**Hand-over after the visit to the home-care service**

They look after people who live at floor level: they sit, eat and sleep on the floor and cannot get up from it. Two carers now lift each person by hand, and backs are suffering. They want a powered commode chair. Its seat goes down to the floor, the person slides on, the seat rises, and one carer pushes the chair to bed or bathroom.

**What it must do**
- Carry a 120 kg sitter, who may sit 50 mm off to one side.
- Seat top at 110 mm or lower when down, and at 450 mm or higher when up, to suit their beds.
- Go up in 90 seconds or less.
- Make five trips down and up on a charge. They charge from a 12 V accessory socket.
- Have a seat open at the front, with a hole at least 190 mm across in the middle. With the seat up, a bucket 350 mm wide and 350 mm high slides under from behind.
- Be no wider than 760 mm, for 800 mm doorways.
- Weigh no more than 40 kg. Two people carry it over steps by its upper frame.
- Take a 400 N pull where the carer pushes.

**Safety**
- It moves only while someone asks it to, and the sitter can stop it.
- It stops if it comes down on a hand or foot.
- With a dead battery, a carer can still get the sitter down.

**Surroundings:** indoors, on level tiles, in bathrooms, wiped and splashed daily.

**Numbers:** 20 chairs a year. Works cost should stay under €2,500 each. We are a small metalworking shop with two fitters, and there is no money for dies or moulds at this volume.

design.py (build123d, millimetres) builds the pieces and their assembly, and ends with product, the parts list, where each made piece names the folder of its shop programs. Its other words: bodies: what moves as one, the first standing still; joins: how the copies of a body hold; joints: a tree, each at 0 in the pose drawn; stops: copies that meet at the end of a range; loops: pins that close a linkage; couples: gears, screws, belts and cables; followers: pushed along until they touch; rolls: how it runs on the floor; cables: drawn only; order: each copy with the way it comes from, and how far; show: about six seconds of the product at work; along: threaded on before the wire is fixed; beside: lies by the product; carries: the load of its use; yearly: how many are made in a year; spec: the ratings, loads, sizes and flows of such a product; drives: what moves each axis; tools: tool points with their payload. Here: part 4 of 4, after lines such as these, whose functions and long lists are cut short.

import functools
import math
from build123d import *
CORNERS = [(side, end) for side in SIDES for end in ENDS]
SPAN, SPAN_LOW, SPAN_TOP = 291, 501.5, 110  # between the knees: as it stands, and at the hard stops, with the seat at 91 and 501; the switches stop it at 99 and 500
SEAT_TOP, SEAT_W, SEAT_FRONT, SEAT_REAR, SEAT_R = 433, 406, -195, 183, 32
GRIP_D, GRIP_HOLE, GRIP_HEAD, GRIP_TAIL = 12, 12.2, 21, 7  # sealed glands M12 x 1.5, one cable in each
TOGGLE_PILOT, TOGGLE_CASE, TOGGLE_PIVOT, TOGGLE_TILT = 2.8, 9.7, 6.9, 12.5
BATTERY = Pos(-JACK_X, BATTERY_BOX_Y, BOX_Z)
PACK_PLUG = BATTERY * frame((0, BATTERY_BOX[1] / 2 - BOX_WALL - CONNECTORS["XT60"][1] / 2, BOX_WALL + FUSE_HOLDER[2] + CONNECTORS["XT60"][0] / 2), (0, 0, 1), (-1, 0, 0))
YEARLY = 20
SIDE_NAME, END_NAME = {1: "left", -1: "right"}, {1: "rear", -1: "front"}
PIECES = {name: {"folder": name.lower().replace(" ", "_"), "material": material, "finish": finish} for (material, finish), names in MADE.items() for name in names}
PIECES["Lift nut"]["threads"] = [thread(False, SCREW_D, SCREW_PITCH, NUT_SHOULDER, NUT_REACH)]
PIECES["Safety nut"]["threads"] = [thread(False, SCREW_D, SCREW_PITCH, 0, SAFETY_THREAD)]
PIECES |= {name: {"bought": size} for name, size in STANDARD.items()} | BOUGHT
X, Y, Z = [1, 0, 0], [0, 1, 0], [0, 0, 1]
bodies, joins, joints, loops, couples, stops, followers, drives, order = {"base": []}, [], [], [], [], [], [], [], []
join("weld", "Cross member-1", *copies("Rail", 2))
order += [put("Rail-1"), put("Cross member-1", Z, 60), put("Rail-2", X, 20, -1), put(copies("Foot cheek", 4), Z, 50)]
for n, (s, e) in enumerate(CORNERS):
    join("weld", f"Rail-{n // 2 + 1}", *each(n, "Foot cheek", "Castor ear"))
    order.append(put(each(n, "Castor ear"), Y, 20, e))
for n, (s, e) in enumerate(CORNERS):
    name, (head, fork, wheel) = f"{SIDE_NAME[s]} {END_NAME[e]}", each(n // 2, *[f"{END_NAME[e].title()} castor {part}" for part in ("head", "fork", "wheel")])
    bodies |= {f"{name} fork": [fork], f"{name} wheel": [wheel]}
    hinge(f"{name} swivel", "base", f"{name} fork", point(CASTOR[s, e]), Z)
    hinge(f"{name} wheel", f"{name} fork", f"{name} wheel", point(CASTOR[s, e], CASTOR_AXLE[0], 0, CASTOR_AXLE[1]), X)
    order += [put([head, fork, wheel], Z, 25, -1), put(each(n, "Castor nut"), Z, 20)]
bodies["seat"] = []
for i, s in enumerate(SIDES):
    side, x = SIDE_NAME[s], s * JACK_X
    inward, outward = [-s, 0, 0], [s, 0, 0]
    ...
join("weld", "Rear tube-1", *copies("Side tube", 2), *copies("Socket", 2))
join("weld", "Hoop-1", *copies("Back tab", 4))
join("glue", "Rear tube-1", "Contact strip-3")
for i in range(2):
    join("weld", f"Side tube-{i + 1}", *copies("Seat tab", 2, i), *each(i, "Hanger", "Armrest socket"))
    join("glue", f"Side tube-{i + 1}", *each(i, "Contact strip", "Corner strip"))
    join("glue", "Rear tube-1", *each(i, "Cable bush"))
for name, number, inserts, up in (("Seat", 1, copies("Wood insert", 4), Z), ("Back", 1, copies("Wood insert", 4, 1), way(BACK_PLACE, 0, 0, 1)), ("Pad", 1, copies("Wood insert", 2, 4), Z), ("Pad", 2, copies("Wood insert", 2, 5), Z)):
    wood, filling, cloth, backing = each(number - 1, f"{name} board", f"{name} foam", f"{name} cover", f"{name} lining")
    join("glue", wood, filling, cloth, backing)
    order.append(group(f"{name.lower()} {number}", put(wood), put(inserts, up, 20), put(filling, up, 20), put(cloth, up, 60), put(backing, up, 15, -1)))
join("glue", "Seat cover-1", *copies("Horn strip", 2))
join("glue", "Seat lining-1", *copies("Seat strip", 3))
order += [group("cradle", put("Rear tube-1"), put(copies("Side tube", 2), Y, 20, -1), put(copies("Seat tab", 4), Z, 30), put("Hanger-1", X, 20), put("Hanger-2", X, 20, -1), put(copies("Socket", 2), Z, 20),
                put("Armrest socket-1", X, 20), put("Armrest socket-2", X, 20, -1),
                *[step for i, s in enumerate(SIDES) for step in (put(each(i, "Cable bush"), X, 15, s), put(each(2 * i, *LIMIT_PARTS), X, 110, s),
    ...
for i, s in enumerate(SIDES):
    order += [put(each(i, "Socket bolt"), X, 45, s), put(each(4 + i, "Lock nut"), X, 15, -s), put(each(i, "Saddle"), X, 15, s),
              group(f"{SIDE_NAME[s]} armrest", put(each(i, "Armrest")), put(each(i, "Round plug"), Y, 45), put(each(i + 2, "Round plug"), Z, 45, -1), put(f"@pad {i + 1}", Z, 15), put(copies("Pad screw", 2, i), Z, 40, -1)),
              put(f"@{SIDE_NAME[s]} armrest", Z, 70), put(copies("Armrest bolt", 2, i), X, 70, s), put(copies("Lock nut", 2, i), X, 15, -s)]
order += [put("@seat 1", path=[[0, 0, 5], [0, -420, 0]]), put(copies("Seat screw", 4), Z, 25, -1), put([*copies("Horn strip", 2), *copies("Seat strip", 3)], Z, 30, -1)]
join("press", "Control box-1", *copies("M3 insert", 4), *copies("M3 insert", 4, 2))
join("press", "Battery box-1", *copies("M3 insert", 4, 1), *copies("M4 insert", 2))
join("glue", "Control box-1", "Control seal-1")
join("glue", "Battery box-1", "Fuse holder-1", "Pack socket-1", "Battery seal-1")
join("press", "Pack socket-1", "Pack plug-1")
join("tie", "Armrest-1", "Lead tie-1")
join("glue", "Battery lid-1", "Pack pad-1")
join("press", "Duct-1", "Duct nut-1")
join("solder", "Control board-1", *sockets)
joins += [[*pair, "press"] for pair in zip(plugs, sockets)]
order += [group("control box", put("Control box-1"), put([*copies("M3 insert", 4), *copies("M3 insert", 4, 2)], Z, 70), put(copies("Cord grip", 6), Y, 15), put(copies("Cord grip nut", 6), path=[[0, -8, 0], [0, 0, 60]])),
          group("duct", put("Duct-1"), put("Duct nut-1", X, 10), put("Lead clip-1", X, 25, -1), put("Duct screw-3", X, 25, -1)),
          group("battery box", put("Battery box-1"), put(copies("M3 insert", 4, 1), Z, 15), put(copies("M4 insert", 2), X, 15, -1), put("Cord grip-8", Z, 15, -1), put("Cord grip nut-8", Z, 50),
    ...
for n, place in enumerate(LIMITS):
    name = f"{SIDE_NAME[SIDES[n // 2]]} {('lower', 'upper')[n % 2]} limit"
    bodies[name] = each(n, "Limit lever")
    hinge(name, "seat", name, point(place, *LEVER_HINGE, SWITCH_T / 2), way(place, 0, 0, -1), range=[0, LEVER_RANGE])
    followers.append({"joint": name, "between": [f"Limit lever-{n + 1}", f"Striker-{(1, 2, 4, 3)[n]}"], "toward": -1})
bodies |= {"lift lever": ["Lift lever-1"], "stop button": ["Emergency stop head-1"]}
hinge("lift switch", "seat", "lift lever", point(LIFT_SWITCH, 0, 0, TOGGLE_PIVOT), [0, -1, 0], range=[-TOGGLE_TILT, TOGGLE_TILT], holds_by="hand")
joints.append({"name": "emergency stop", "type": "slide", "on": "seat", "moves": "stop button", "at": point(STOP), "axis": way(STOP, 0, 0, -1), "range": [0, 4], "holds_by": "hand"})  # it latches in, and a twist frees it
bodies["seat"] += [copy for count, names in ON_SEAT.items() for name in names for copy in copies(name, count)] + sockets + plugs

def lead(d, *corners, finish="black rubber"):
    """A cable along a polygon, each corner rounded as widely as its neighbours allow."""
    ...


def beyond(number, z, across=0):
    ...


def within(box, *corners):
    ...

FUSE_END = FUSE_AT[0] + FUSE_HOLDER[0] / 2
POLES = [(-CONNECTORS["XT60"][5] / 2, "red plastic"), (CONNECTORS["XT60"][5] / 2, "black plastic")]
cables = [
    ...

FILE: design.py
    lead(1.8, beyond(8, -GRIP_TAIL, -1), *within(BATTERY, (26, 60, 12), (FUSE_END, 57, 12)), finish="red plastic"),  # charging plus, to its fuse
    lead(1.8, beyond(7, -GRIP_TAIL), *within(BATTERY, (22, 63, 30), (20, 63, 15), (FUSE_END, 63, 12)), finish="red plastic"),  # and on to the third core
    lead(1.8, beyond(8, -GRIP_TAIL, 1), *within(BATTERY, (28, 62, 40), (8, 63, 40)), *within(PACK_PLUG, (POLES[1][0], 0, 0)), finish="black plastic"),  # charging minus
]


def lift(span, seconds):
    return {"move": {f"{side} jack": SPAN - span for side in SIDE_NAME.values()}, "seconds": seconds}


def switch(sign):
    return {"move": {"lift switch": sign * TOGGLE_TILT}, "seconds": 0.1}


product = {
    "name": "Floor-to-seat lifting chair",
    "yearly": YEARLY,
    "pieces": PIECES,
    "bodies": bodies,
    "joins": joins,
    "joints": joints,
    "loops": loops,
    "couples": couples,
    "stops": stops,
    "followers": followers,
    "drives": drives,
    "rolls": {"along": Y, "wheels": [[f"{SIDE_NAME[s]} {END_NAME[e]} wheel", f"{END_NAME[e].title()} castor wheel-{n // 2 + 1}"] for n, (s, e) in enumerate(CORNERS)]},
    "tools": [{"on": "Seat board-1", "at": [0, 0, SEAT_TOP], "payload_kg": 120}],
    "carries": [{"on": ["Seat cover-1"], "newtons": 1180}],
    "beside": ["Charging plug-1"],
    "cables": cables,
    "order": order,
    "show": [switch(-1), lift(SPAN_LOW, 2), switch(1), lift(SPAN_TOP, 3), switch(-1), lift(SPAN, 0.8), switch(0)],
    "spec": {"grams": 35000, "volts": 25.6, "watts": 460},
}
